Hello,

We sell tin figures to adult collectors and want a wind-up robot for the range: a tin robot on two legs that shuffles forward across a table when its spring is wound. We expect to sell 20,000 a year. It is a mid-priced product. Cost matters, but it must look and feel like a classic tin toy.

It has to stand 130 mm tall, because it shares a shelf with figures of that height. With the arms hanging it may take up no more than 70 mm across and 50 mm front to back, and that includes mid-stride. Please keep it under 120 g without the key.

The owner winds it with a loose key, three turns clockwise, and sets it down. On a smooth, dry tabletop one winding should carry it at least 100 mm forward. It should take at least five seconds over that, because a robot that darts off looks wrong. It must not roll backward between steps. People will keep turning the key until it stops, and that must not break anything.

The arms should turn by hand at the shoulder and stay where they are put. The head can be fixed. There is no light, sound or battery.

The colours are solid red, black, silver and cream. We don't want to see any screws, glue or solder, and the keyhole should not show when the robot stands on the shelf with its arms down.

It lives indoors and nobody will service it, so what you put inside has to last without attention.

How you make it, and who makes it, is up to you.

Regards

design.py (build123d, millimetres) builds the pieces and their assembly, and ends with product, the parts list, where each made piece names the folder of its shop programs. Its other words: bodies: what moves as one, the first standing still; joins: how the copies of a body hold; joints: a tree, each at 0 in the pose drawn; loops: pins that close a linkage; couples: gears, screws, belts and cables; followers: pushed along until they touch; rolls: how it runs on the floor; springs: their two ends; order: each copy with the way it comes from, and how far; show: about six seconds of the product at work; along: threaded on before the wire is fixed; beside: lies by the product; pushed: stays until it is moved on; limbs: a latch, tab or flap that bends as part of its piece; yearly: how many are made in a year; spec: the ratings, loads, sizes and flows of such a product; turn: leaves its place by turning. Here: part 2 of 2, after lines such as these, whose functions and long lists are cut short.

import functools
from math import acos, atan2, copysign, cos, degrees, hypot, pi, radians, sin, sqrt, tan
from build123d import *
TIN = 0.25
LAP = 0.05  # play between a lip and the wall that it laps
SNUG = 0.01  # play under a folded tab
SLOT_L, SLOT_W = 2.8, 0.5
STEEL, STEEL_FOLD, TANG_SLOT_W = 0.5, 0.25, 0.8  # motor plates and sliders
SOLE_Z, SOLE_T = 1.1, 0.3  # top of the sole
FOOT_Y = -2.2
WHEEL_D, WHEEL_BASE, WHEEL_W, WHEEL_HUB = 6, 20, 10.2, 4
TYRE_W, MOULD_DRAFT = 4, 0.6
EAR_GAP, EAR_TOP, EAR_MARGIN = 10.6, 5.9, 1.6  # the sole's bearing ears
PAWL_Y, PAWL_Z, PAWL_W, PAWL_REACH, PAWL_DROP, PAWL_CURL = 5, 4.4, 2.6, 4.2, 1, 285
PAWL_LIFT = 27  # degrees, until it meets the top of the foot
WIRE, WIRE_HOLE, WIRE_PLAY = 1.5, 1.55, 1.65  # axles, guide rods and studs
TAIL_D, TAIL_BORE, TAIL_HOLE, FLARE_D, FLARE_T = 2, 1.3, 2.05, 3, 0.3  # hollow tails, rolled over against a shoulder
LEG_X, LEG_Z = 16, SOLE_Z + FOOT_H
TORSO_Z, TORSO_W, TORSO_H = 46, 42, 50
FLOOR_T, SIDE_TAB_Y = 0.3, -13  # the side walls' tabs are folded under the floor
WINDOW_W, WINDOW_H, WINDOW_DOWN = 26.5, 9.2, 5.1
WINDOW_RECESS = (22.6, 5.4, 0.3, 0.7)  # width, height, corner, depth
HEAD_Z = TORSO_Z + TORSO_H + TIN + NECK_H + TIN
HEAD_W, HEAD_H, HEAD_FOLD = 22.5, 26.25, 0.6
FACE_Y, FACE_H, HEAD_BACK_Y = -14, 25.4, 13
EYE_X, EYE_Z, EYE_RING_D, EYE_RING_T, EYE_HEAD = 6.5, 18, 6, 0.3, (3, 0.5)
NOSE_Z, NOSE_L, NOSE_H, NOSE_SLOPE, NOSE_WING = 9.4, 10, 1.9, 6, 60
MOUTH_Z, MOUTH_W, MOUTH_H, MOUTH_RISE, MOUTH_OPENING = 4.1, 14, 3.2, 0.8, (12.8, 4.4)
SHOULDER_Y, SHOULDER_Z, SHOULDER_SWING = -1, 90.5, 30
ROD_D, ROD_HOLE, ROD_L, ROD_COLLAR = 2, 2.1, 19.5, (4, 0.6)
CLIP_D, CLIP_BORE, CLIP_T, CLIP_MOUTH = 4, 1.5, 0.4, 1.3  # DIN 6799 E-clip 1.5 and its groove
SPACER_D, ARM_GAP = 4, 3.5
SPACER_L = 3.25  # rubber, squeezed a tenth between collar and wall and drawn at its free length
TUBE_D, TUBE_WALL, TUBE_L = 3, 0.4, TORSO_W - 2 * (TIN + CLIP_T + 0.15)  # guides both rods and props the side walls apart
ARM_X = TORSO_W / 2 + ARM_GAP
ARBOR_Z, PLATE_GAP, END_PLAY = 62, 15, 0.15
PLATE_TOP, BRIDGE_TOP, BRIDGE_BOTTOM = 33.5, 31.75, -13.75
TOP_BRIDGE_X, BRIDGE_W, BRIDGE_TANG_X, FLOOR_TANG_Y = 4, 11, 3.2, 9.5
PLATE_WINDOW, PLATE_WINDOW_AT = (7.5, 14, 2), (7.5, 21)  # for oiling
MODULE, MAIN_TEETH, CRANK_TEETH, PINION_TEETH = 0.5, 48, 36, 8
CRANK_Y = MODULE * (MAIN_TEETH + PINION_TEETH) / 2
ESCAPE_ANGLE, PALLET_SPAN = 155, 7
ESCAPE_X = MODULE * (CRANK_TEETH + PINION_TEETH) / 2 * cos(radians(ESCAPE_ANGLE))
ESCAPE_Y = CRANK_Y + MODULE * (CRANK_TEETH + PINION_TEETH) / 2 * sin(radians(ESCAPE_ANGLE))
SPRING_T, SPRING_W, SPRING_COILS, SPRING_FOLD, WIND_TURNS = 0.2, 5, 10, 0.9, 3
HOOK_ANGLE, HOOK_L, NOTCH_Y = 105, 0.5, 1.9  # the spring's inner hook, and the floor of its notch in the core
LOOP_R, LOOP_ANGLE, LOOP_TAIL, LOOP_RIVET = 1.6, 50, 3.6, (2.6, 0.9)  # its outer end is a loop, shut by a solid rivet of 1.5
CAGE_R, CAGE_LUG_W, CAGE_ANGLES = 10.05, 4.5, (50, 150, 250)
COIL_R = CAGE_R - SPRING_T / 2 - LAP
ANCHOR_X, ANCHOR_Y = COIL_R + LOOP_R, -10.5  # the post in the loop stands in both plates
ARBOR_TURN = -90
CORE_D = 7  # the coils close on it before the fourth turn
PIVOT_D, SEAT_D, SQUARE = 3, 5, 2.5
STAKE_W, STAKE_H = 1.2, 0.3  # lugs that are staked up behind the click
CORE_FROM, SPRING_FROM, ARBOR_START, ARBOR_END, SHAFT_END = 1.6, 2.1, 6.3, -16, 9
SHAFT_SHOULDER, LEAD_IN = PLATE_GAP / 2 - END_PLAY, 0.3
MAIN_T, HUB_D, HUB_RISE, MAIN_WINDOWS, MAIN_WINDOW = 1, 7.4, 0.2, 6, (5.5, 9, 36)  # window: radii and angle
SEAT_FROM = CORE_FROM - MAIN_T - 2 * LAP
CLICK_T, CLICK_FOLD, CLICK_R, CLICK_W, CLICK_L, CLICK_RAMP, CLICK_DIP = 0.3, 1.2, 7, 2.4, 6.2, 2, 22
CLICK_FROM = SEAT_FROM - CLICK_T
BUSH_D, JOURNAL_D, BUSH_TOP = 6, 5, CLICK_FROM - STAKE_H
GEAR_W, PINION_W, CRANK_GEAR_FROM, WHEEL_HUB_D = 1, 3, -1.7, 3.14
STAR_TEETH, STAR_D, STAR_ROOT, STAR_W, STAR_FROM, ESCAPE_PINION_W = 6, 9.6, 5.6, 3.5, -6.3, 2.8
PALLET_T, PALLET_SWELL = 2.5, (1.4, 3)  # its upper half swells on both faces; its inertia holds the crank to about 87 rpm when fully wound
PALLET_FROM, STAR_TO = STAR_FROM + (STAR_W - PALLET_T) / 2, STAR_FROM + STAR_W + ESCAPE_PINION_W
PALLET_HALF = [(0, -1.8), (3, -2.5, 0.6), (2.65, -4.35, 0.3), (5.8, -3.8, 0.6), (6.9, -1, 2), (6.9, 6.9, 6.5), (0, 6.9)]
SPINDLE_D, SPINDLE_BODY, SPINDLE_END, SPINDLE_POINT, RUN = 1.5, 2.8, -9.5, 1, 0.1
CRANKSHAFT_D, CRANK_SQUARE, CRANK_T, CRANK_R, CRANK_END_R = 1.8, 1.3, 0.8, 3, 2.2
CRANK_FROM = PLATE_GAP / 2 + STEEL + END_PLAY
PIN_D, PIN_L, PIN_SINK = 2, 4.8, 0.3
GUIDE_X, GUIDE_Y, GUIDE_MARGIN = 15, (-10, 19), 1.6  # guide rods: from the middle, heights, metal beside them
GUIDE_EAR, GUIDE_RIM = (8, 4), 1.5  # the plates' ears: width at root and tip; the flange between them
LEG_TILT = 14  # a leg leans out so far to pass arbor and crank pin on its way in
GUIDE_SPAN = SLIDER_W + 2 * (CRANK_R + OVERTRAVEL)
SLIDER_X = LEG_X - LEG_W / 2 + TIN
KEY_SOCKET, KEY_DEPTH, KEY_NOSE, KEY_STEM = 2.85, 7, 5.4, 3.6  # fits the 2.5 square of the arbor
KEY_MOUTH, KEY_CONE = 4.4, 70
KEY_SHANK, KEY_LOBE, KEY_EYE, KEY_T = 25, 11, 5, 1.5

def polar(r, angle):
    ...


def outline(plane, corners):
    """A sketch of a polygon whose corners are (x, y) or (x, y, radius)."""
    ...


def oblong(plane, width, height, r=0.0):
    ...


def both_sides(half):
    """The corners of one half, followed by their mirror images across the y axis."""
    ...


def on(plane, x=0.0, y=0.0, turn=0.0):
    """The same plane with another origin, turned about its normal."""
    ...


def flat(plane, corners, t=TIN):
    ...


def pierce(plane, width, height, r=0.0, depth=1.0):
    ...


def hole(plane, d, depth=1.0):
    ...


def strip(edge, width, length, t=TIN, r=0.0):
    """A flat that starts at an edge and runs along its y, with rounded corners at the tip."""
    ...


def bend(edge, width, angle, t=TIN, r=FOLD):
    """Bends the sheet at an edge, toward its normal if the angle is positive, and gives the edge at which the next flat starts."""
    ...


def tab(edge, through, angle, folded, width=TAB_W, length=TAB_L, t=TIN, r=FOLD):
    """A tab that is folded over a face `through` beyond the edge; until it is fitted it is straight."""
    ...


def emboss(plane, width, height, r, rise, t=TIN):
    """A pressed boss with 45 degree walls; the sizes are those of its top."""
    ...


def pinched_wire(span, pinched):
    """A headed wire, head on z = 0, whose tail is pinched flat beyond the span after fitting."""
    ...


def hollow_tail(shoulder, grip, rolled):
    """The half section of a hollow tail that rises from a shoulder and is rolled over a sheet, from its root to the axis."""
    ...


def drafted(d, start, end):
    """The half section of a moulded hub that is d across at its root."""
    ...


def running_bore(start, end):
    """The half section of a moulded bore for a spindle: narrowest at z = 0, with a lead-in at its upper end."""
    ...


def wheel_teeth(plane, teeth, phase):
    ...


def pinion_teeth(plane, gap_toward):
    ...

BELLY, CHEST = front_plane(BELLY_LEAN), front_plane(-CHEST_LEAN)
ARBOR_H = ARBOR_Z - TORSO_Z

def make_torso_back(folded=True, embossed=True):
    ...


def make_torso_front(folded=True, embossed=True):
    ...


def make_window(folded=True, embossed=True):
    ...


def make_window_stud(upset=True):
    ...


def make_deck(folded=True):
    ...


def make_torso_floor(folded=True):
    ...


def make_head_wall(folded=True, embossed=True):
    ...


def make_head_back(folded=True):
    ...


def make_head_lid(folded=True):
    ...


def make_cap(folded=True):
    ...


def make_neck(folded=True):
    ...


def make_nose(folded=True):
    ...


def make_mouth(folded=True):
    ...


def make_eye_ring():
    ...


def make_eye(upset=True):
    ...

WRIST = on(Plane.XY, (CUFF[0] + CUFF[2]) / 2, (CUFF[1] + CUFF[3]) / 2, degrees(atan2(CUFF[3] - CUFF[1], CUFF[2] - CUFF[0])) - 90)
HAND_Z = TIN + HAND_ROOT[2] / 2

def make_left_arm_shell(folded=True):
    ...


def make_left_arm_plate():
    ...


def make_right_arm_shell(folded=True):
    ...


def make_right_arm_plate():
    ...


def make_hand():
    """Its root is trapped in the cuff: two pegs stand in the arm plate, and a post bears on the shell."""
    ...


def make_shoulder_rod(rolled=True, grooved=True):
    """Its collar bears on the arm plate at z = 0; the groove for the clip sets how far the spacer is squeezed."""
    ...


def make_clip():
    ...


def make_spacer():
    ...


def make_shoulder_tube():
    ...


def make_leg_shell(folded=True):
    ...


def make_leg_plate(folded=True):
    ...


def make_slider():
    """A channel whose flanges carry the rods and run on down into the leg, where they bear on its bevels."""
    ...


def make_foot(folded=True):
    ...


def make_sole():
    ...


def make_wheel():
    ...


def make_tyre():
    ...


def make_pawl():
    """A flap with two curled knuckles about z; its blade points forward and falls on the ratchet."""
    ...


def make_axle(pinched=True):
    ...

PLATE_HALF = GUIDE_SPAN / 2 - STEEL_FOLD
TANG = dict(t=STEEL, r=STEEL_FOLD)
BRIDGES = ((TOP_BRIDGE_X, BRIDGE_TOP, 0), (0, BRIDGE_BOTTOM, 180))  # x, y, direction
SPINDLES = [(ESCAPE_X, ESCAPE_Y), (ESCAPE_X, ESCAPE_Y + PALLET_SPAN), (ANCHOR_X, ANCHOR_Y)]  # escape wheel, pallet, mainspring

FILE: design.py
def motor_plate(top, outward, arbor_hole, spindle_hole, folded):
    """What both plates share: bearings, flanges with ears for the guide rods, and tangs for the torso's floor."""
    root, tip = (width / 2 for width in GUIDE_EAR)
    rod, reach = GUIDE_X - PLATE_GAP / 2 - STEEL - STEEL_FOLD, (GUIDE_Y[1] - GUIDE_Y[0]) / 2
    ears = [(reach + root, 0), (reach + tip, rod + GUIDE_MARGIN, 1), (reach - tip, rod + GUIDE_MARGIN, 1), (reach - root, GUIDE_RIM, 1)]
    flat(Plane.XY, both_sides([(PLATE_HALF, -ARBOR_H, 1), (PLATE_HALF, top, 1)]), STEEL)
    for side in (1, -1):
        flange = bend(on(Plane.XY, side * PLATE_HALF, GUIDE_Y[0] + reach, -90 * side), 2 * (reach + root), 90 * outward, **TANG)
        flat(flange, both_sides(ears), STEEL)
        for x in (reach, -reach):
            hole(on(flange, x, rod), WIRE_HOLE)
        tab(on(Plane.XY, side * FLOOR_TANG_Y, -ARBOR_H, 180), FLOOR_T, -90 * outward, folded, **TANG)
    hole(Plane.XY, arbor_hole)
    hole(on(Plane.XY, y=CRANK_Y), CRANKSHAFT_D + RUN)
    for x, y in SPINDLES:
        hole(on(Plane.XY, x, y), spindle_hole)
    hole(on(Plane.XY, SHOULDER_Y, SHOULDER_Z - ARBOR_Z), TUBE_D + 0.2)
    pierce(on(Plane.XY, *PLATE_WINDOW_AT), *PLATE_WINDOW)


def make_spring_plate(folded=True):
    root, lug_l = CAGE_R + STEEL + STEEL_FOLD, SPRING_W + 0.1
    with BuildPart() as part:
        motor_plate(BRIDGE_TOP, 1, PIVOT_D + RUN, TAIL_HOLE, folded)
        pierce(on(Plane.XY, y=BRIDGE_BOTTOM - 2), BRIDGE_W + 2, 4)
        for x, y, way in BRIDGES:
            end = strip(bend(on(Plane.XY, x, y, way), BRIDGE_W, -90, **TANG), BRIDGE_W, PLATE_GAP - STEEL_FOLD, STEEL)
            for side in (1, -1):
                tab(on(end, side * BRIDGE_TANG_X), STEEL, -90, folded, **TANG)
        # Three lugs keep the mainspring from spreading as it runs down; they take none of its pull
        for angle in CAGE_ANGLES:
            edge = on(Plane.XY, *polar(root, angle), angle + 90)
            pierce(on(edge, y=lug_l / 2 + 0.7), CAGE_LUG_W + 1.2, lug_l + 1.4, 0.3)
            strip(bend(edge, CAGE_LUG_W, -90, **TANG), CAGE_LUG_W, lug_l, STEEL, 0.4)
    return part.part


def make_key_plate(folded=True):
    with BuildPart() as part:
        motor_plate(PLATE_TOP + 0.4, -1, JOURNAL_D + 0.15, SPINDLE_D + RUN, folded)
        for x, y, way in BRIDGES:
            for side in (1, -1):
                pierce(on(on(Plane.XY, x, y, way), side * BRIDGE_TANG_X, STEEL_FOLD + STEEL / 2), SLOT_L, TANG_SLOT_W)
    return part.part


def make_arbor(staked=True):
    """A length of square wire, which the key fits."""
    with BuildPart() as part:
        extrude(oblong(Plane.XY.offset(ARBOR_END), SQUARE, SQUARE), ARBOR_START - ARBOR_END)
        chamfer(part.edges().group_by(Axis.Z)[0], 0.2)
        if staked:
            extrude(oblong(Plane.XY.offset(CLICK_FROM), SQUARE + 2 * STAKE_H, STAKE_W), -STAKE_H)
    return part.part


def spring_hook(r, beyond=0.0):
    """A plane at the end of the spring's inner bend, taken at the radius r, or `beyond` it along the hook; its x runs toward the coils."""
    bend_centre = on(Plane.XY, y=CORE_D / 2 + LAP + SPRING_T / 2 - SPRING_FOLD, turn=HOOK_ANGLE)
    return on(bend_centre, -beyond, r)


def make_spring_core():
    """Cast on the arbor: the main wheel's seat, a drum whose notch picks up the spring's hook as it is turned, and a round pivot."""
    arbor, lip_r = make_arbor(staked=False), SPRING_FOLD - SPRING_T / 2 - LAP
    rim, wall = CORE_D / 2, spring_hook(lip_r).origin
    foot = (wall.X + (NOTCH_Y - wall.Y) / tan(radians(HOOK_ANGLE)), NOTCH_Y)
    ramp = (-sqrt(rim ** 2 - NOTCH_Y ** 2), NOTCH_Y)
    with BuildPart() as part:
        with BuildSketch(Plane.XY.offset(CORE_FROM)):
            with BuildLine():
                ThreePointArc(ramp, (0, -rim), (0, rim))
                RadiusArc((0, rim), wall, -lip_r)
                Polyline(wall, foot, ramp)
            make_face()
        extrude(amount=SHAFT_SHOULDER - CORE_FROM, taper=MOULD_DRAFT)
        revolve(outline(Plane.XZ, [(0, SEAT_FROM), (SEAT_D / 2, SEAT_FROM, LEAD_IN), (SEAT_D / 2, CORE_FROM), (0, CORE_FROM)]), Axis.Z)
        revolve(outline(Plane.XZ, [(0, SHAFT_SHOULDER), (PIVOT_D / 2, SHAFT_SHOULDER), (PIVOT_D / 2, SHAFT_END, 2 * LEAD_IN), (0, SHAFT_END)]), Axis.Z)
        add(arbor, mode=Mode.SUBTRACT)
    return part.part


LOOP_SLANT = (2 * LOOP_R - SPRING_T - SNUG - (LOOP_R + SPRING_FOLD) * (1 - cos(radians(LOOP_ANGLE)))) / sin(radians(LOOP_ANGLE))
RIVET_FROM_POST = (LOOP_R + SPRING_FOLD) * sin(radians(LOOP_ANGLE)) + LOOP_SLANT * cos(radians(LOOP_ANGLE)) + LOOP_TAIL / 2


def mainspring_path():
    """From the hook in the core to the tail of the loop: straights (length, None) and arcs (angle, radius), clockwise negative."""
    inner = CORE_D / 2 + LAP + SPRING_T / 2
    coils = [(-180, inner + (COIL_R - inner) * k / (2 * SPRING_COILS)) for k in range(2 * SPRING_COILS)]
    loop = [(180, LOOP_R), (LOOP_ANGLE, LOOP_R), (LOOP_SLANT, None), (-LOOP_ANGLE, SPRING_FOLD), (LOOP_TAIL, None)]
    return [(HOOK_L, None), (-HOOK_ANGLE, SPRING_FOLD), *coils, (-ANCHOR_Y, None), *loop]


def make_mainspring():
    tip = spring_hook(SPRING_FOLD - SPRING_T / 2, HOOK_L)
    edge = Plane(tip.origin + (0, 0, SPRING_W / 2), (0, 0, 1), tip.y_dir)
    with BuildPart() as part:
        for amount, radius in mainspring_path():
            edge = bend(edge, SPRING_W, amount, SPRING_T, radius - SPRING_T / 2) if radius else strip(edge, SPRING_W, amount, SPRING_T)
        hole(on(edge, y=-LOOP_TAIL / 2).offset(SPRING_T), WIRE_HOLE, 2 * SPRING_T)
    return part.part


def make_loop_rivet():
    (head_d, head_h), grip = LOOP_RIVET, 2 * SPRING_T + SNUG
    with BuildPart() as part:
        with BuildSketch(Plane.XZ):
            with BuildLine():
                Polyline((head_d / 2, 0), (WIRE / 2, 0), (WIRE / 2, -grip), (head_d / 2, -grip))
                TangentArc((0, -grip - head_h), (head_d / 2, -grip), tangent=(1, 0))
                Line((0, -grip - head_h), (0, head_h))
                TangentArc((0, head_h), (head_d / 2, 0), tangent=(1, 0))
            make_face()
        revolve(axis=Axis.Z)
    return part.part


def make_main_wheel(embossed=True):
    """It turns freely on the arbor; its raised hub bears on the click, and its windows are the ratchet."""
    inner, outer, span = MAIN_WINDOW
    with BuildPart() as part:
        extrude(wheel_teeth(Plane.XY, MAIN_TEETH, -ARBOR_TURN), MAIN_T)
        if embossed:
            emboss(Plane((0, 0, MAIN_T), z_dir=(0, 0, -1)), HUB_D, HUB_D, HUB_D / 2, HUB_RISE, MAIN_T)
            Hole((SEAT_D + RUN) / 2)
        for k in range(MAIN_WINDOWS):
            corners = [(*polar(r, 90 + 360 * k / MAIN_WINDOWS + a), 0.3) for r, a in ((inner, 0), (outer, 0), (outer, span), (inner, span))]
            extrude(outline(Plane.XY, corners), MAIN_T, mode=Mode.SUBTRACT)
    return part.part


def make_click():
    """Two spring arms, whose bent tips drop into the main wheel's windows."""
    inner, outer, knee = CLICK_R - CLICK_W / 2, CLICK_R + CLICK_W / 2, -CLICK_RAMP - radians(CLICK_DIP) * (CLICK_FOLD + CLICK_T / 2)
    with BuildPart() as part:
        arm = [(-CLICK_L, inner - 2.5, 0.8), (-CLICK_L, inner, 0.8), (knee, inner), (knee, outer), (-CLICK_L - 0.4, outer, 1.5), (-CLICK_L - 2.4, inner - 0.5, 2), (-CLICK_L - 2.4, 0.5, 2), (-2, 2.5 - inner, 3)]
        flat(Plane.XY, arm + [(-c[0], -c[1], *c[2:]) for c in arm], CLICK_T)
        for side in (1, -1):
            strip(bend(on(Plane.XY, side * knee, side * CLICK_R, -90 * side), CLICK_W, CLICK_DIP, CLICK_T, CLICK_FOLD), CLICK_W, CLICK_RAMP, CLICK_T, 0.2)
        pierce(Plane.XY, SQUARE + 0.05, SQUARE + 0.05)
    return part.part


def make_arbor_bush():
    """The arbor's right journal: it slips on the square, and is shut in between the staked lugs and the key plate."""
    with BuildPart() as part:
        revolve(outline(Plane.XZ, [(0, BUSH_TOP), (BUSH_D / 2, BUSH_TOP), (BUSH_D / 2 + 0.15, -SHAFT_SHOULDER), (JOURNAL_D / 2, -SHAFT_SHOULDER),
                                   (JOURNAL_D / 2, -SHAFT_END, 2 * LEAD_IN), (0, -SHAFT_END)]), Axis.Z)
        pierce(Plane.XY, SQUARE + LAP, SQUARE + LAP, depth=SHAFT_END)
    return part.part


def make_crank_gear():
    """Wheel, pinion and hub, cast as one on the knurl of the crankshaft; the hub stands on the spring plate."""
    with BuildPart() as part:
        extrude(wheel_teeth(Plane.XY, CRANK_TEETH, ESCAPE_ANGLE), GEAR_W)
        extrude(pinion_teeth(Plane.XY.offset(GEAR_W), -90), PINION_W)
        revolve(outline(Plane.XZ, drafted(WHEEL_HUB_D, GEAR_W + PINION_W, SHAFT_SHOULDER - CRANK_GEAR_FROM)), Axis.Z)
        Hole(CRANKSHAFT_D / 2)
    return part.part


def make_escape_wheel():
    """It runs loose on its spindle, between the spindle's shoulder and the key plate."""
    star = [(*polar((STAR_ROOT if k % 2 else STAR_D) / 2, 180 * k / STAR_TEETH), 0.3) for k in range(2 * STAR_TEETH)]
    start = -SHAFT_SHOULDER - STAR_FROM
    with BuildPart() as part:
        extrude(outline(Plane.XY, star), STAR_W)
        extrude(pinion_teeth(Plane.XY.offset(STAR_W), ESCAPE_ANGLE + 180), ESCAPE_PINION_W)
        revolve(outline(Plane.XZ, drafted(WHEEL_HUB_D, 0, start)), Axis.Z)
        revolve(running_bore(start, STAR_TO - STAR_FROM), Axis.Z, mode=Mode.SUBTRACT)
    return part.part


def make_pallet():
    """It rocks loose on its spindle; its hubs keep it in the middle of the star."""
    start, end = -SHAFT_SHOULDER - PALLET_FROM, STAR_TO - PALLET_FROM
    with BuildPart() as part:
        flat(Plane.XY, both_sides(PALLET_HALF), PALLET_T)
        x, y, r = PALLET_HALF[-2]
        for face, rise in zip((Plane((0, 0, 0), (-1, 0, 0), (0, 0, -1)), Plane.XY.offset(PALLET_T)), PALLET_SWELL):
            loft([outline(face.offset(h), both_sides([(x - d, d - 0.3), (x - d, y - d, r - d)])) for h, d in ((0, 0), (rise, rise * tan(radians(MOULD_DRAFT))))])
        for root, tip in ((0, start), (PALLET_T, end)):
            revolve(outline(Plane.XZ, drafted(WHEEL_HUB_D, root, tip)), Axis.Z)
        revolve(running_bore(start, end), Axis.Z, mode=Mode.SUBTRACT)
    return part.part


def make_spindle(rolled=True):
    """It is riveted upright in the spring plate, and its point finds the hole in the key plate."""
    r, body, shoulder = SPINDLE_D / 2, SPINDLE_BODY / 2, STAR_TO + END_PLAY
    with BuildPart() as part:
        revolve(outline(Plane.XZ, [(0, SPINDLE_END), (r / 3, SPINDLE_END), (r, SPINDLE_END + SPINDLE_POINT), (r, shoulder), (body - LEAD_IN, shoulder),
                                   (body, shoulder + LEAD_IN), (body, PLATE_GAP / 2), *hollow_tail(PLATE_GAP / 2, STEEL, rolled)]), Axis.Z)
    return part.part


def make_crankshaft(upset=True):
    # Its square ends are spun over the cranks. The knurl under the gear is not drawn
    head, head_h = CRANK_SQUARE + 0.5, 0.3
    with BuildPart() as part:
        extrude(oblong(Plane.XY, CRANKSHAFT_D, CRANKSHAFT_D, CRANKSHAFT_D / 2), CRANK_FROM)
        extrude(oblong(Plane.XY.offset(CRANK_FROM), CRANK_SQUARE, CRANK_SQUARE, 0.15), CRANK_T + (0 if upset else head_h * (head / CRANK_SQUARE) ** 2))
        if upset:
            extrude(oblong(Plane.XY.offset(CRANK_FROM + CRANK_T), head, head, 0.3), head_h)
        mirror(about=Plane.XY)
    return part.part


def make_crank(sunk=True):
    with BuildPart() as part:
        with BuildSketch():
            with Locations((0, CRANK_R / 2)):
                SlotCenterToCenter(CRANK_R, 2 * CRANK_END_R, rotation=90)
            Rectangle(CRANK_SQUARE + 0.05, CRANK_SQUARE + 0.05, mode=Mode.SUBTRACT)
        extrude(amount=CRANK_T)
        if sunk:
            with Locations(Plane((0, CRANK_R, 0), z_dir=(0, 0, -1))):
                CounterSinkHole(WIRE_HOLE / 2, WIRE_HOLE / 2 + PIN_SINK, counter_sink_angle=90)
    return part.part


def make_crank_pin(upset=True):
    """Its shoulder stands on z = 0; the spigot is riveted flush into the crank's countersink."""
    flare = (WIRE_HOLE - WIRE) / 2 + PIN_SINK
    tail = [(WIRE / 2, flare - CRANK_T), (WIRE / 2 + flare, -CRANK_T), (0, -CRANK_T)] if upset else [(WIRE / 2, -CRANK_T - flare / 2), (0, -CRANK_T - flare / 2)]
    with BuildPart() as part:
        revolve(outline(Plane.XZ, [(0, PIN_L), (PIN_D / 2, PIN_L, 0.4), (PIN_D / 2, 0), (WIRE / 2, 0), *tail]), Axis.Z)
    return part.part


def make_guide_rod(pinched=True):
    return pinched_wire(GUIDE_SPAN + 2 * STEEL, pinched)


def key_socket():
    """A square hole behind a countersunk mouth, which leads the arbor in."""
    with BuildPart() as socket:
        extrude(oblong(Plane((0, 0, 0), (1, 0, 0), (0, 1, 0)), KEY_SOCKET, KEY_SOCKET, 0.35), KEY_DEPTH, taper=MOULD_DRAFT)
        revolve(outline(Plane.XY, [(0, 0), (KEY_MOUTH / 2, 0), (0, KEY_MOUTH / 2 / tan(radians(KEY_CONE / 2)))]), Axis.Y)
    return socket.part


def make_key():
    nose, stem, eyes, socket = KEY_NOSE / 2, KEY_STEM / 2, KEY_SHANK + KEY_LOBE / 2, key_socket()
    with BuildPart() as part:
        with BuildSketch():
            with Locations((0, eyes)):
                SlotCenterToCenter(KEY_LOBE - 1, KEY_LOBE)
            with Locations((0, eyes)), GridLocations(KEY_LOBE + 1, 0, 2, 1):
                Circle(KEY_EYE / 2, mode=Mode.SUBTRACT)
        extrude(amount=KEY_T / 2, both=True)
        revolve(outline(Plane.XY, [(0, 0), (nose, 0, 0.3), (nose, KEY_DEPTH + 1, 1), (stem, KEY_DEPTH + 3, 1), (stem, eyes, stem - 0.2), (0, eyes)]), Axis.Y)
        add(socket, mode=Mode.SUBTRACT)
    return part.part


# ======== Places
def shaft(x, y, z, turn=0.0):
    """A place whose z runs across the robot to its left, x backward and y upward."""
    return Plane((x, y, z), (0, 1, 0), (1, 0, 0)).location * Rot(0, 0, turn)


def in_motor(along, x=0.0, y=0.0, turn=0.0):
    return shaft(along, x, ARBOR_Z + y, turn)


def on_face(x, z, out=0.0):
    return Plane((x, FACE_Y - out, HEAD_Z + z), (1, 0, 0), (0, -1, 0)).location


def outward(side, x, z):
    return Location((side * x, 0, z), (0, 0, 90 - 90 * side))


CLICK = Plane(in_motor(CLICK_FROM, turn=ARBOR_TURN))
KEY_TILT = atan2(KEY_NOSE - KEY_STEM, 2 * (KEY_SHANK + KEY_LOBE / 2 - KEY_DEPTH - 1))
KEY_PLACE = Location((-9, 55, KEY_NOSE / 2 + (KEY_DEPTH + 1) * sin(KEY_TILT)), (0, 0, 210)) * Rot(-degrees(KEY_TILT), 0, 0)
SIDES = (1, -1)  # left, right
WHEELS = [(side * LEG_X, FOOT_Y + end * WHEEL_BASE / 2) for side in SIDES for end in (-1, 1)]

if __name__ == "__main__":
    torso, head = Location((0, 0, TORSO_Z)), Location((0, 0, HEAD_Z))
    window = torso * on(BELLY, y=-WINDOW_DOWN).offset(-TIN).location
    arms = {side: shaft(side * ARM_X, SHOULDER_Y, SHOULDER_Z) for side in SIDES}
    cranks = [in_motor(side * CRANK_FROM, y=CRANK_Y) * Rot(90 - 90 * side, 0, 0) for side in SIDES]
    eye_ring, eye, hand = make_eye_ring(), make_eye(), make_hand()
    shoulder_rod, spacer, clip = make_shoulder_rod(), make_spacer(), make_clip()
    leg_shell, leg_plate, slider, foot, sole = make_leg_shell(), make_leg_plate(), make_slider(), make_foot(), make_sole()
    wheel, tyre, pawl, axle = make_wheel(), make_tyre(), make_pawl(), make_axle()
    spindle, crank, crank_pin, guide_rod = make_spindle(), make_crank(), make_crank_pin(), make_guide_rod()

    assembly = Compound(children=[
        torso * make_torso_floor(),  # Torso floor-1
        torso * make_torso_back(),  # Torso back-1
        torso * make_torso_front(),  # Torso front-1
        window * make_window(),  # Window-1
        window * Location((0, 0, WINDOW_RECESS[3]), (180, 0, 0)) * make_window_stud(),  # Window stud-1
        torso * Location((0, 0, TORSO_H)) * make_deck(),  # Deck-1
        torso * Location((0, 0, TORSO_H + TIN)) * make_neck(),  # Neck-1
        head * make_head_back(),  # Head back-1
        head * make_head_wall(),  # Head wall-1
        head * Location((0, 0, HEAD_H)) * make_head_lid(),  # Head lid-1
        head * Location((0, 0, HEAD_H + TIN)) * make_cap(),  # Cap-1
        on_face(0, NOSE_Z) * make_nose(),  # Nose-1
        on_face(0, MOUTH_Z) * make_mouth(),  # Mouth-1
        *[on_face(side * EYE_X, EYE_Z) * eye_ring for side in SIDES],  # Eye ring
        *[on_face(side * EYE_X, EYE_Z, EYE_RING_T) * eye for side in SIDES],  # Eye
        *[arms[side] * Rot(90 - 90 * side, 0, 0) * shoulder_rod for side in SIDES],  # Shoulder rod
        *[shaft(side * (TORSO_W / 2 - TIN - CLIP_T / 2) - CLIP_T / 2, SHOULDER_Y, SHOULDER_Z, -90) * clip for side in SIDES],  # Clip
        shaft(-TUBE_L / 2, SHOULDER_Y, SHOULDER_Z) * make_shoulder_tube(),  # Shoulder tube-1
        *[shaft(side * (ARM_X - (ARM_GAP + ROD_COLLAR[1]) / 2) - SPACER_L / 2, SHOULDER_Y, SHOULDER_Z) * spacer for side in SIDES],  # Spacer
        arms[1] * make_left_arm_plate(),  # Left arm plate-1
        arms[1] * make_left_arm_shell(),  # Left arm shell-1
        arms[-1] * make_right_arm_plate(),  # Right arm plate-1
        arms[-1] * make_right_arm_shell(),  # Right arm shell-1
        *[arms[side] * WRIST.offset(side * HAND_Z).location * Rot(90 - 90 * side, 0, 0) * hand for side in SIDES],  # Hand
        *[outward(side, LEG_X, LEG_Z) * leg_shell for side in SIDES],  # Leg shell
        *[outward(side, LEG_X, LEG_Z) * leg_plate for side in SIDES],  # Leg plate
        *[outward(side, SLIDER_X, ARBOR_Z) * slider for side in SIDES],  # Slider
        *[Location((side * LEG_X, FOOT_Y, SOLE_Z)) * foot for side in SIDES],  # Foot
        *[Location((side * LEG_X, FOOT_Y, SOLE_Z)) * sole for side in SIDES],  # Sole
        *[shaft(x, y, WHEEL_D / 2) * wheel for x, y in WHEELS],  # Wheel
        *[shaft(x, y, WHEEL_D / 2) * tyre for x, y in WHEELS],  # Tyre
        *[shaft(x, y + PAWL_Y, PAWL_Z) * pawl for x, y in WHEELS],  # Pawl
        *[shaft(x + EAR_GAP / 2 + SOLE_T, y + dy, z) * axle for dy, z in ((0, WHEEL_D / 2), (PAWL_Y, PAWL_Z)) for x, y in WHEELS],  # Axle
        in_motor(PLATE_GAP / 2) * make_spring_plate(),  # Spring plate-1
        in_motor(-PLATE_GAP / 2 - STEEL) * make_key_plate(),  # Key plate-1
        in_motor(0, turn=ARBOR_TURN) * make_arbor(),  # Arbor-1
        in_motor(0, turn=ARBOR_TURN) * make_spring_core(),  # Spring core-1
        in_motor(SPRING_FROM, turn=ARBOR_TURN) * make_mainspring(),  # Mainspring-1
        in_motor(SPRING_FROM + SPRING_W / 2, COIL_R - SPRING_T / 2, ANCHOR_Y + RIVET_FROM_POST) * Rot(0, -90, 0) * make_loop_rivet(),  # Loop rivet-1
        in_motor(SEAT_FROM + LAP + HUB_RISE, turn=ARBOR_TURN) * make_main_wheel(),  # Main wheel-1
        CLICK.location * make_click(),  # Click-1
        in_motor(0, turn=ARBOR_TURN) * make_arbor_bush(),  # Arbor bush-1
        in_motor(0, y=CRANK_Y) * make_crankshaft(),  # Crankshaft-1
        in_motor(CRANK_GEAR_FROM, y=CRANK_Y) * make_crank_gear(),  # Crank gear-1
        *[place * crank for place in cranks],  # Crank
        *[place * Location((0, CRANK_R, CRANK_T)) * crank_pin for place in cranks],  # Crank pin
        *[in_motor(0, x, y) * spindle for x, y in SPINDLES],  # Spindle
        in_motor(STAR_FROM, ESCAPE_X, ESCAPE_Y) * make_escape_wheel(),  # Escape wheel-1
        in_motor(PALLET_FROM, ESCAPE_X, ESCAPE_Y + PALLET_SPAN) * make_pallet(),  # Pallet-1
        *[Location((side * GUIDE_X, GUIDE_SPAN / 2 + STEEL, ARBOR_Z + y), (-90, 0, 0)) * guide_rod for side in SIDES for y in GUIDE_Y],  # Guide rod
        KEY_PLACE * make_key(),  # Key-1
    ])

RED, BLACK, SILVER, CREAM = "#c8242b paint", "#1c1c1a paint", "#b9b4a6 paint", "#e9e4d4 paint"


def made(name, material, finish, **more):
    return {name: {"folder": name.lower().replace(" ", "_"), "material": material, "finish": finish, **more}}


def tin(name, finish, tabbed=True):
    return made(name, "steel DC01", finish, **({"set": True} if tabbed else {}))


def copies(piece, *numbers):
    return [f"{piece}-{n}" for n in numbers]


def foot_axles(n):
    return copies("Axle", 2 * n - 1, 2 * n, 2 * n + 3, 2 * n + 4)


def hinge(name, base, moves, x, y, z, **more):
    return {"name": name, "type": "hinge", "on": base, "moves": moves, "at": [x, y, z], "axis": ACROSS, **more}


def on_spring(x, y, turn=0.0):
    return list((in_motor(SPRING_FROM + SPRING_W / 2, turn=turn) * Pos(x, y)).position)


def put(*names, way=(0, 0, 1), travel=25):
    return {"put": list(names), "from": list(way), "travel": travel}


def group(name, *steps):
    return {"group": name, "steps": list(steps)}


ACROSS = LEFT = [1, 0, 0]
RIGHT, FORWARD, BACKWARD, DOWN, OUT_OF_BELLY = [-1, 0, 0], [0, -1, 0], [0, 1, 0], [0, 0, -1], list(-BELLY.z_dir)
HANDS = [(1, "left"), (2, "right")]
CORNERS = [(1, "left toe"), (2, "left heel"), (3, "right toe"), (4, "right heel")]
WIRE_STEEL = "cold-heading steel C10C"
HOOK_TIP = spring_hook(SPRING_FOLD, HOOK_L).origin
product = {
    "name": "Tin wind-up walker",
    "yearly": 20000,
    "pieces": {
        **tin("Torso floor", RED), **tin("Torso back", RED), **tin("Torso front", RED), **tin("Deck", SILVER),
        **tin("Window", BLACK), **made("Window stud", WIRE_STEEL, "nickel", set=True),
        **tin("Neck", BLACK), **tin("Head back", RED), **tin("Head wall", BLACK), **tin("Head lid", SILVER), **tin("Cap", RED),
        **tin("Nose", RED), **tin("Mouth", CREAM), **tin("Eye ring", CREAM, False), **made("Eye", "brass C260", "nickel", set=True),
        **made("Shoulder rod", WIRE_STEEL, "zinc steel", set=True), "Clip": {"bought": "DIN6799 1.5"},
        **made("Shoulder tube", "aluminium 6063-T6", "aluminium"), **made("Spacer", "rubber NR", "black rubber"),
        **tin("Left arm plate", SILVER, False), **tin("Left arm shell", SILVER), **tin("Right arm plate", SILVER, False), **tin("Right arm shell", SILVER),
        **made("Hand", "ABS", "#c8242b plastic"),
        **tin("Leg shell", RED), **tin("Leg plate", RED), **tin("Slider", "tin", False), **tin("Foot", SILVER), **tin("Sole", SILVER, False),
        **made("Wheel", "acetal (POM)", "white plastic"), **made("Tyre", "rubber NR", "black rubber"), **tin("Pawl", "tin", False),
        **made("Axle", WIRE_STEEL, "zinc steel", set=True),
        **tin("Spring plate", "tin"), **tin("Key plate", "tin"), **made("Arbor", WIRE_STEEL, "zinc steel", set=True),
        **made("Spring core", "zinc", "zinc"), "Loop rivet": {"bought": "RIVET 1.5x0.4"},
        **made("Mainspring", "spring steel", "blackened steel", flexible=True), **made("Main wheel", "brass C260", "brass"),
        **made("Click", "spring steel", "blackened steel", flexible=True), **made("Arbor bush", "acetal (POM)", "white plastic"),
        **made("Crankshaft", "brass C260", "brass", set=True), **made("Crank gear", "zinc", "zinc"), **tin("Crank", "tin", False),
        **made("Crank pin", "brass C260", "brass", set=True), **made("Spindle", WIRE_STEEL, "zinc steel", set=True),
        **made("Escape wheel", "acetal (POM)", "white plastic"), **made("Pallet", "zinc", "zinc"),
        **made("Guide rod", WIRE_STEEL, "zinc steel", set=True), **made("Key", "zinc", "nickel"),
    },
    "bodies": {
        "torso": ["Torso floor-1"],
        "main wheel": ["Main wheel-1"],
        "arbor": ["Arbor-1", "Spring core-1", "Click-1", "Arbor bush-1"],
        "crank": ["Crankshaft-1", "Crank gear-1", *copies("Crank", 1, 2), *copies("Crank pin", 1, 2)],
        "escape wheel": ["Escape wheel-1"],
        "pallet": ["Pallet-1"],
        **{f"{hand} leg": [f"{piece}-{n}" for piece in ("Leg shell", "Leg plate", "Slider", "Foot", "Sole")] + foot_axles(n) for n, hand in HANDS},
        **{f"{hand} arm": [f"{hand.title()} arm plate-1", f"{hand.title()} arm shell-1", f"Hand-{n}", f"Shoulder rod-{n}", f"Clip-{n}"] for n, hand in HANDS},
        **{f"{name} wheel": [f"Wheel-{n}", f"Tyre-{n}"] for n, name in CORNERS},
        **{f"{name} pawl": [f"Pawl-{n}"] for n, name in CORNERS},
    },
    # The cap is shut in by its own folded tabs, and each hand between its arm's plate and shell.
    "joins": [
        *[[a + "-1", b + "-1", "stake"] for a, b in (
            ("Torso floor", "Torso back"), ("Torso floor", "Torso front"), ("Torso front", "Torso back"), ("Deck", "Torso back"),
            ("Window", "Torso front"), ("Window stud", "Window"), ("Neck", "Deck"), ("Head back", "Neck"), ("Head wall", "Head back"),
            ("Head lid", "Head back"), ("Nose", "Head wall"), ("Mouth", "Head wall"),
            ("Left arm shell", "Left arm plate"), ("Right arm shell", "Right arm plate"),
            ("Spring plate", "Key plate"), ("Spring plate", "Torso floor"), ("Key plate", "Torso floor"))],
        *[[f"{a}-{n}", f"{b}-{n}", "stake"] for n in (1, 2) for a, b in (
            ("Leg shell", "Leg plate"), ("Leg plate", "Slider"), ("Leg shell", "Slider"), ("Leg shell", "Foot"), ("Leg plate", "Foot"), ("Foot", "Sole"), ("Crank pin", "Crank"))],
        *[[f"Eye-{n}", "Head wall-1", "stake"] for n in (1, 2)],
        *[["Crankshaft-1", f"Crank-{n}", "stake"] for n in (1, 2)],
        *[[axle, f"Sole-{n}", "stake"] for n in (1, 2) for axle in foot_axles(n)],
        *[[f"Guide rod-{n}", "Spring plate-1" if n < 3 else "Key plate-1", "stake"] for n in (1, 2, 3, 4)],
        *[[f"Tyre-{n}", f"Wheel-{n}", "press"] for n, _ in CORNERS],
        *[[f"Shoulder rod-{n}", f"{hand.title()} arm plate-1", "stake"] for n, hand in HANDS],
        *[[f"Spindle-{n}", "Spring plate-1", "stake"] for n in (1, 2, 3)],
        ["Arbor-1", "Click-1", "stake"], ["Spring core-1", "Arbor-1", "overmould"], ["Crank gear-1", "Crankshaft-1", "overmould"],
    ],

    "joints": [
        hinge("run", "torso", "main wheel", 0, 0, ARBOR_Z),
        # One way only. The range is one winding; within another turn the coils close on the core, and loop and post stop the key.
        hinge("winding", "main wheel", "arbor", 0, 0, ARBOR_Z, range=[0, 360 * WIND_TURNS], holds_by=["Click-1", "Main wheel-1"]),
        hinge("crank", "torso", "crank", 0, 0, ARBOR_Z + CRANK_Y),
        hinge("escape", "torso", "escape wheel", 0, ESCAPE_X, ARBOR_Z + ESCAPE_Y),
        hinge("pallet", "torso", "pallet", 0, ESCAPE_X, ARBOR_Z + ESCAPE_Y + PALLET_SPAN, range=[-13, 13]),
        *[{"name": f"{hand} leg", "type": "slide", "on": "torso", "moves": f"{hand} leg", "at": [side * GUIDE_X, 0, ARBOR_Z + GUIDE_Y[1]],
           "axis": FORWARD, "range": [-CRANK_R, CRANK_R]} for side, (_, hand) in zip(SIDES, HANDS)],
        # The arms turn all round on their rubber spacers; in use they swing 30 degrees each way.
        *[hinge(f"{hand} shoulder", "torso", f"{hand} arm", side * ARM_X, SHOULDER_Y, SHOULDER_Z,
                holds_by=[f"Spacer-{n}", f"Shoulder rod-{n}"]) for side, (n, hand) in zip(SIDES, HANDS)],
        *[hinge(f"{name} wheel", name.split()[0] + " leg", f"{name} wheel", x, y, WHEEL_D / 2) for (x, y), (_, name) in zip(WHEELS, CORNERS)],
        *[hinge(f"{name} pawl", name.split()[0] + " leg", f"{name} pawl", x, y + PAWL_Y, PAWL_Z, range=[-PAWL_LIFT, 0]) for (x, y), (_, name) in zip(WHEELS, CORNERS)],
    ],
    "limbs": [{"name": f"click arm {n}", "of": "Click-1", "range": [0, 8],
               "at": list(CLICK.from_local_coords((-side * CLICK_L, side * CLICK_R, CLICK_T / 2))), "axis": list(CLICK.y_dir * side),
               "box": sorted([[-side * CLICK_L, side * (CLICK_R - 2), 0.5 - side], [side, side * (CLICK_R + 2), 0.5 + side]])}
              for n, side in enumerate(SIDES, 1)],
    "couples": [
        {"follows": "crank", "drive": "escape", "ratio": -PINION_TEETH / CRANK_TEETH, "between": ["Crank gear-1", "Escape wheel-1"]},
        {"follows": "run", "drive": "crank", "ratio": -PINION_TEETH / MAIN_TEETH, "between": ["Main wheel-1", "Crank gear-1"]},
    ],
    "loops": [{"between": [f"{hand} leg", "crank"], "type": "slot", "at": [side * (SLIDER_X + STEEL / 2), 0, ARBOR_Z + CRANK_Y + side * CRANK_R],
               "axis": ACROSS, "along": [0, 0, 1]} for side, (_, hand) in zip(SIDES, HANDS)],
    "followers": [
        {"joint": "pallet", "between": ["Pallet-1", "Escape wheel-1"], "pushed": True},
        *[{"joint": f"click arm {n}", "between": ["Click-1", "Main wheel-1"], "toward": -1} for n in (1, 2)],
        *[{"joint": f"{name} pawl", "between": [f"Pawl-{n}", f"Wheel-{n}"], "toward": 1} for n, name in CORNERS],
    ],
    # The mainspring is the only supply: there is no controller, cable or board.
    # It gives 10 N mm a turn, 39 when wound. Three turns make 18 crank turns, each a stride of 12 mm less the ratchets' lost motion.
    "springs": [{"copy": "Mainspring-1", "from": ["torso", on_spring(ANCHOR_X, ANCHOR_Y - LOOP_R)],
                 "to": ["arbor", on_spring(HOOK_TIP.X, HOOK_TIP.Y, ARBOR_TURN)]}],
    "rolls": {"along": FORWARD, "wheels": [[f"{name} wheel", f"Tyre-{n}"] for n, name in CORNERS]},
    "beside": ["Key-1"],  # it is pushed on the arbor to wind, and stays behind when the robot walks
    "order": [
        group("spring", put("Mainspring-1"), put("Loop rivet-1", way=BACKWARD)),
        # The spring goes on the core from the pivot's end, in plain view; pivots, teeth and coils are oiled
        group("arbor", put("Arbor-1"), put("Spring core-1", way=LEFT), *[put(copy, way=RIGHT) for copy in ("Main wheel-1", "Click-1", "Arbor bush-1")],
              put("@spring", way=LEFT)),
        group("crank", put("Crankshaft-1"), put("Crank gear-1", way=LEFT)),
        *[group(f"{hand} crank", put(f"Crank-{n}"), put(f"Crank pin-{n}", way=[side, 0, 0])) for side, (n, hand) in zip(SIDES, HANDS)],
        # The spring plate lies flat: spindles are fast in it, arbor and crankshaft stand on their shoulders, and the square pilots the key plate
        group("motor", put("Spring plate-1"), put(*copies("Spindle", 1, 2, 3), way=RIGHT), *[put(copy, way=RIGHT, travel=35) for copy in (
            "@arbor", "@crank", "Escape wheel-1", "Pallet-1", "Key plate-1", "@right crank")], put("@left crank", way=LEFT)),
        *[group(f"wheel {n}", put(f"Wheel-{n}"), put(f"Tyre-{n}", way=RIGHT)) for n, _ in CORNERS],
        *[group(f"{hand} sole", put(f"Sole-{n}"), *[put(f"@wheel {k}") for k in (2 * n - 1, 2 * n)], put(*copies("Pawl", 2 * n - 1, 2 * n)), put(*foot_axles(n), way=LEFT))
          for n, hand in HANDS],
        *[group(f"{hand} leg", put(f"Leg plate-{n}"), put(f"Slider-{n}", way=[side, 0, 0]), put(f"Leg shell-{n}", way=[side, 0, 0]),
                put(f"Foot-{n}", way=DOWN), put(f"@{hand} sole", way=DOWN)) for side, (n, hand) in zip(SIDES, HANDS)],
        group("window", put("Window-1"), put("Window stud-1", way=OUT_OF_BELLY)),
        group("front", put("Torso front-1"), put("@window", way=OUT_OF_BELLY)),
        group("face", put("Head wall-1"), put(*copies("Eye ring", 1, 2), "Nose-1", "Mouth-1", way=FORWARD), put(*copies("Eye", 1, 2), way=FORWARD)),
        group("lid", put("Cap-1"), put("Head lid-1", way=DOWN)),
        group("head", put("Head back-1"), put("Neck-1", way=DOWN), put("Deck-1", way=DOWN), put("@lid"), put("@face", way=FORWARD, travel=40)),
        # Guide rods, crank pins and their slots are greased as they go in
        group("chassis", put("@motor"), put("Torso floor-1", way=DOWN),
              *[{**put(f"@{hand} leg", way=(-side * sin(radians(LEG_TILT)), 0, -cos(radians(LEG_TILT))), travel=45),
                 "turn": {"at": [side * (SLIDER_X - TIN), 0, TORSO_Z], "axis": [0, side, 0], "angle": LEG_TILT}} for side, (_, hand) in zip(SIDES, HANDS)],
              put(*copies("Guide rod", 1, 2, 3, 4), way=BACKWARD, travel=35), put("Shoulder tube-1", way=LEFT, travel=45)),
        # Each arm is closed on the bench, with its rod in it
        *[group(f"{hand} arm", put(f"{hand.title()} arm plate-1"), put(f"Shoulder rod-{n}", way=[-side, 0, 0]), put(f"Hand-{n}", way=[side, 0, 0]),
                put(f"{hand.title()} arm shell-1", way=[side, 0, 0]), put(f"Spacer-{n}", way=[-side, 0, 0])) for side, (n, hand) in zip(SIDES, HANDS)],
        put("Torso back-1"),
        put("@front", way=FORWARD),
        put("@chassis", way=DOWN, travel=55),
        *[put(f"@{hand} arm", way=[side, 0, 0]) for side, (_, hand) in zip(SIDES, HANDS)],
        put(*copies("Clip", 1, 2)),
        put("@head"),
        put("Key-1"),
    ],
    "show": [
        {"move": {"right shoulder": SHOULDER_SWING, "left shoulder": -SHOULDER_SWING}, "seconds": 0.8},
        {"move": {"winding": 360}, "seconds": 1.2},
        {"move": {"right shoulder": 0, "left shoulder": 0}, "seconds": 0.6},
        {"move": {"escape": -360 * MAIN_TEETH * CRANK_TEETH / PINION_TEETH ** 2, "roll": 4 * CRANK_R * MAIN_TEETH / PINION_TEETH}, "seconds": 3.4, "steady": True},
    ],
    "spec": {
        "grams": 103,
        "size": [None, None, 130],
        # The drag of a step at its worst: on greased rods it takes 0.6 N at the crank pin, where the wound spring gives 2.2
        "work": [{"drive": "crank", "by": "spring", "out": "left leg", "travel": CRANK_R, "newtons": 0.3}],
    },
}
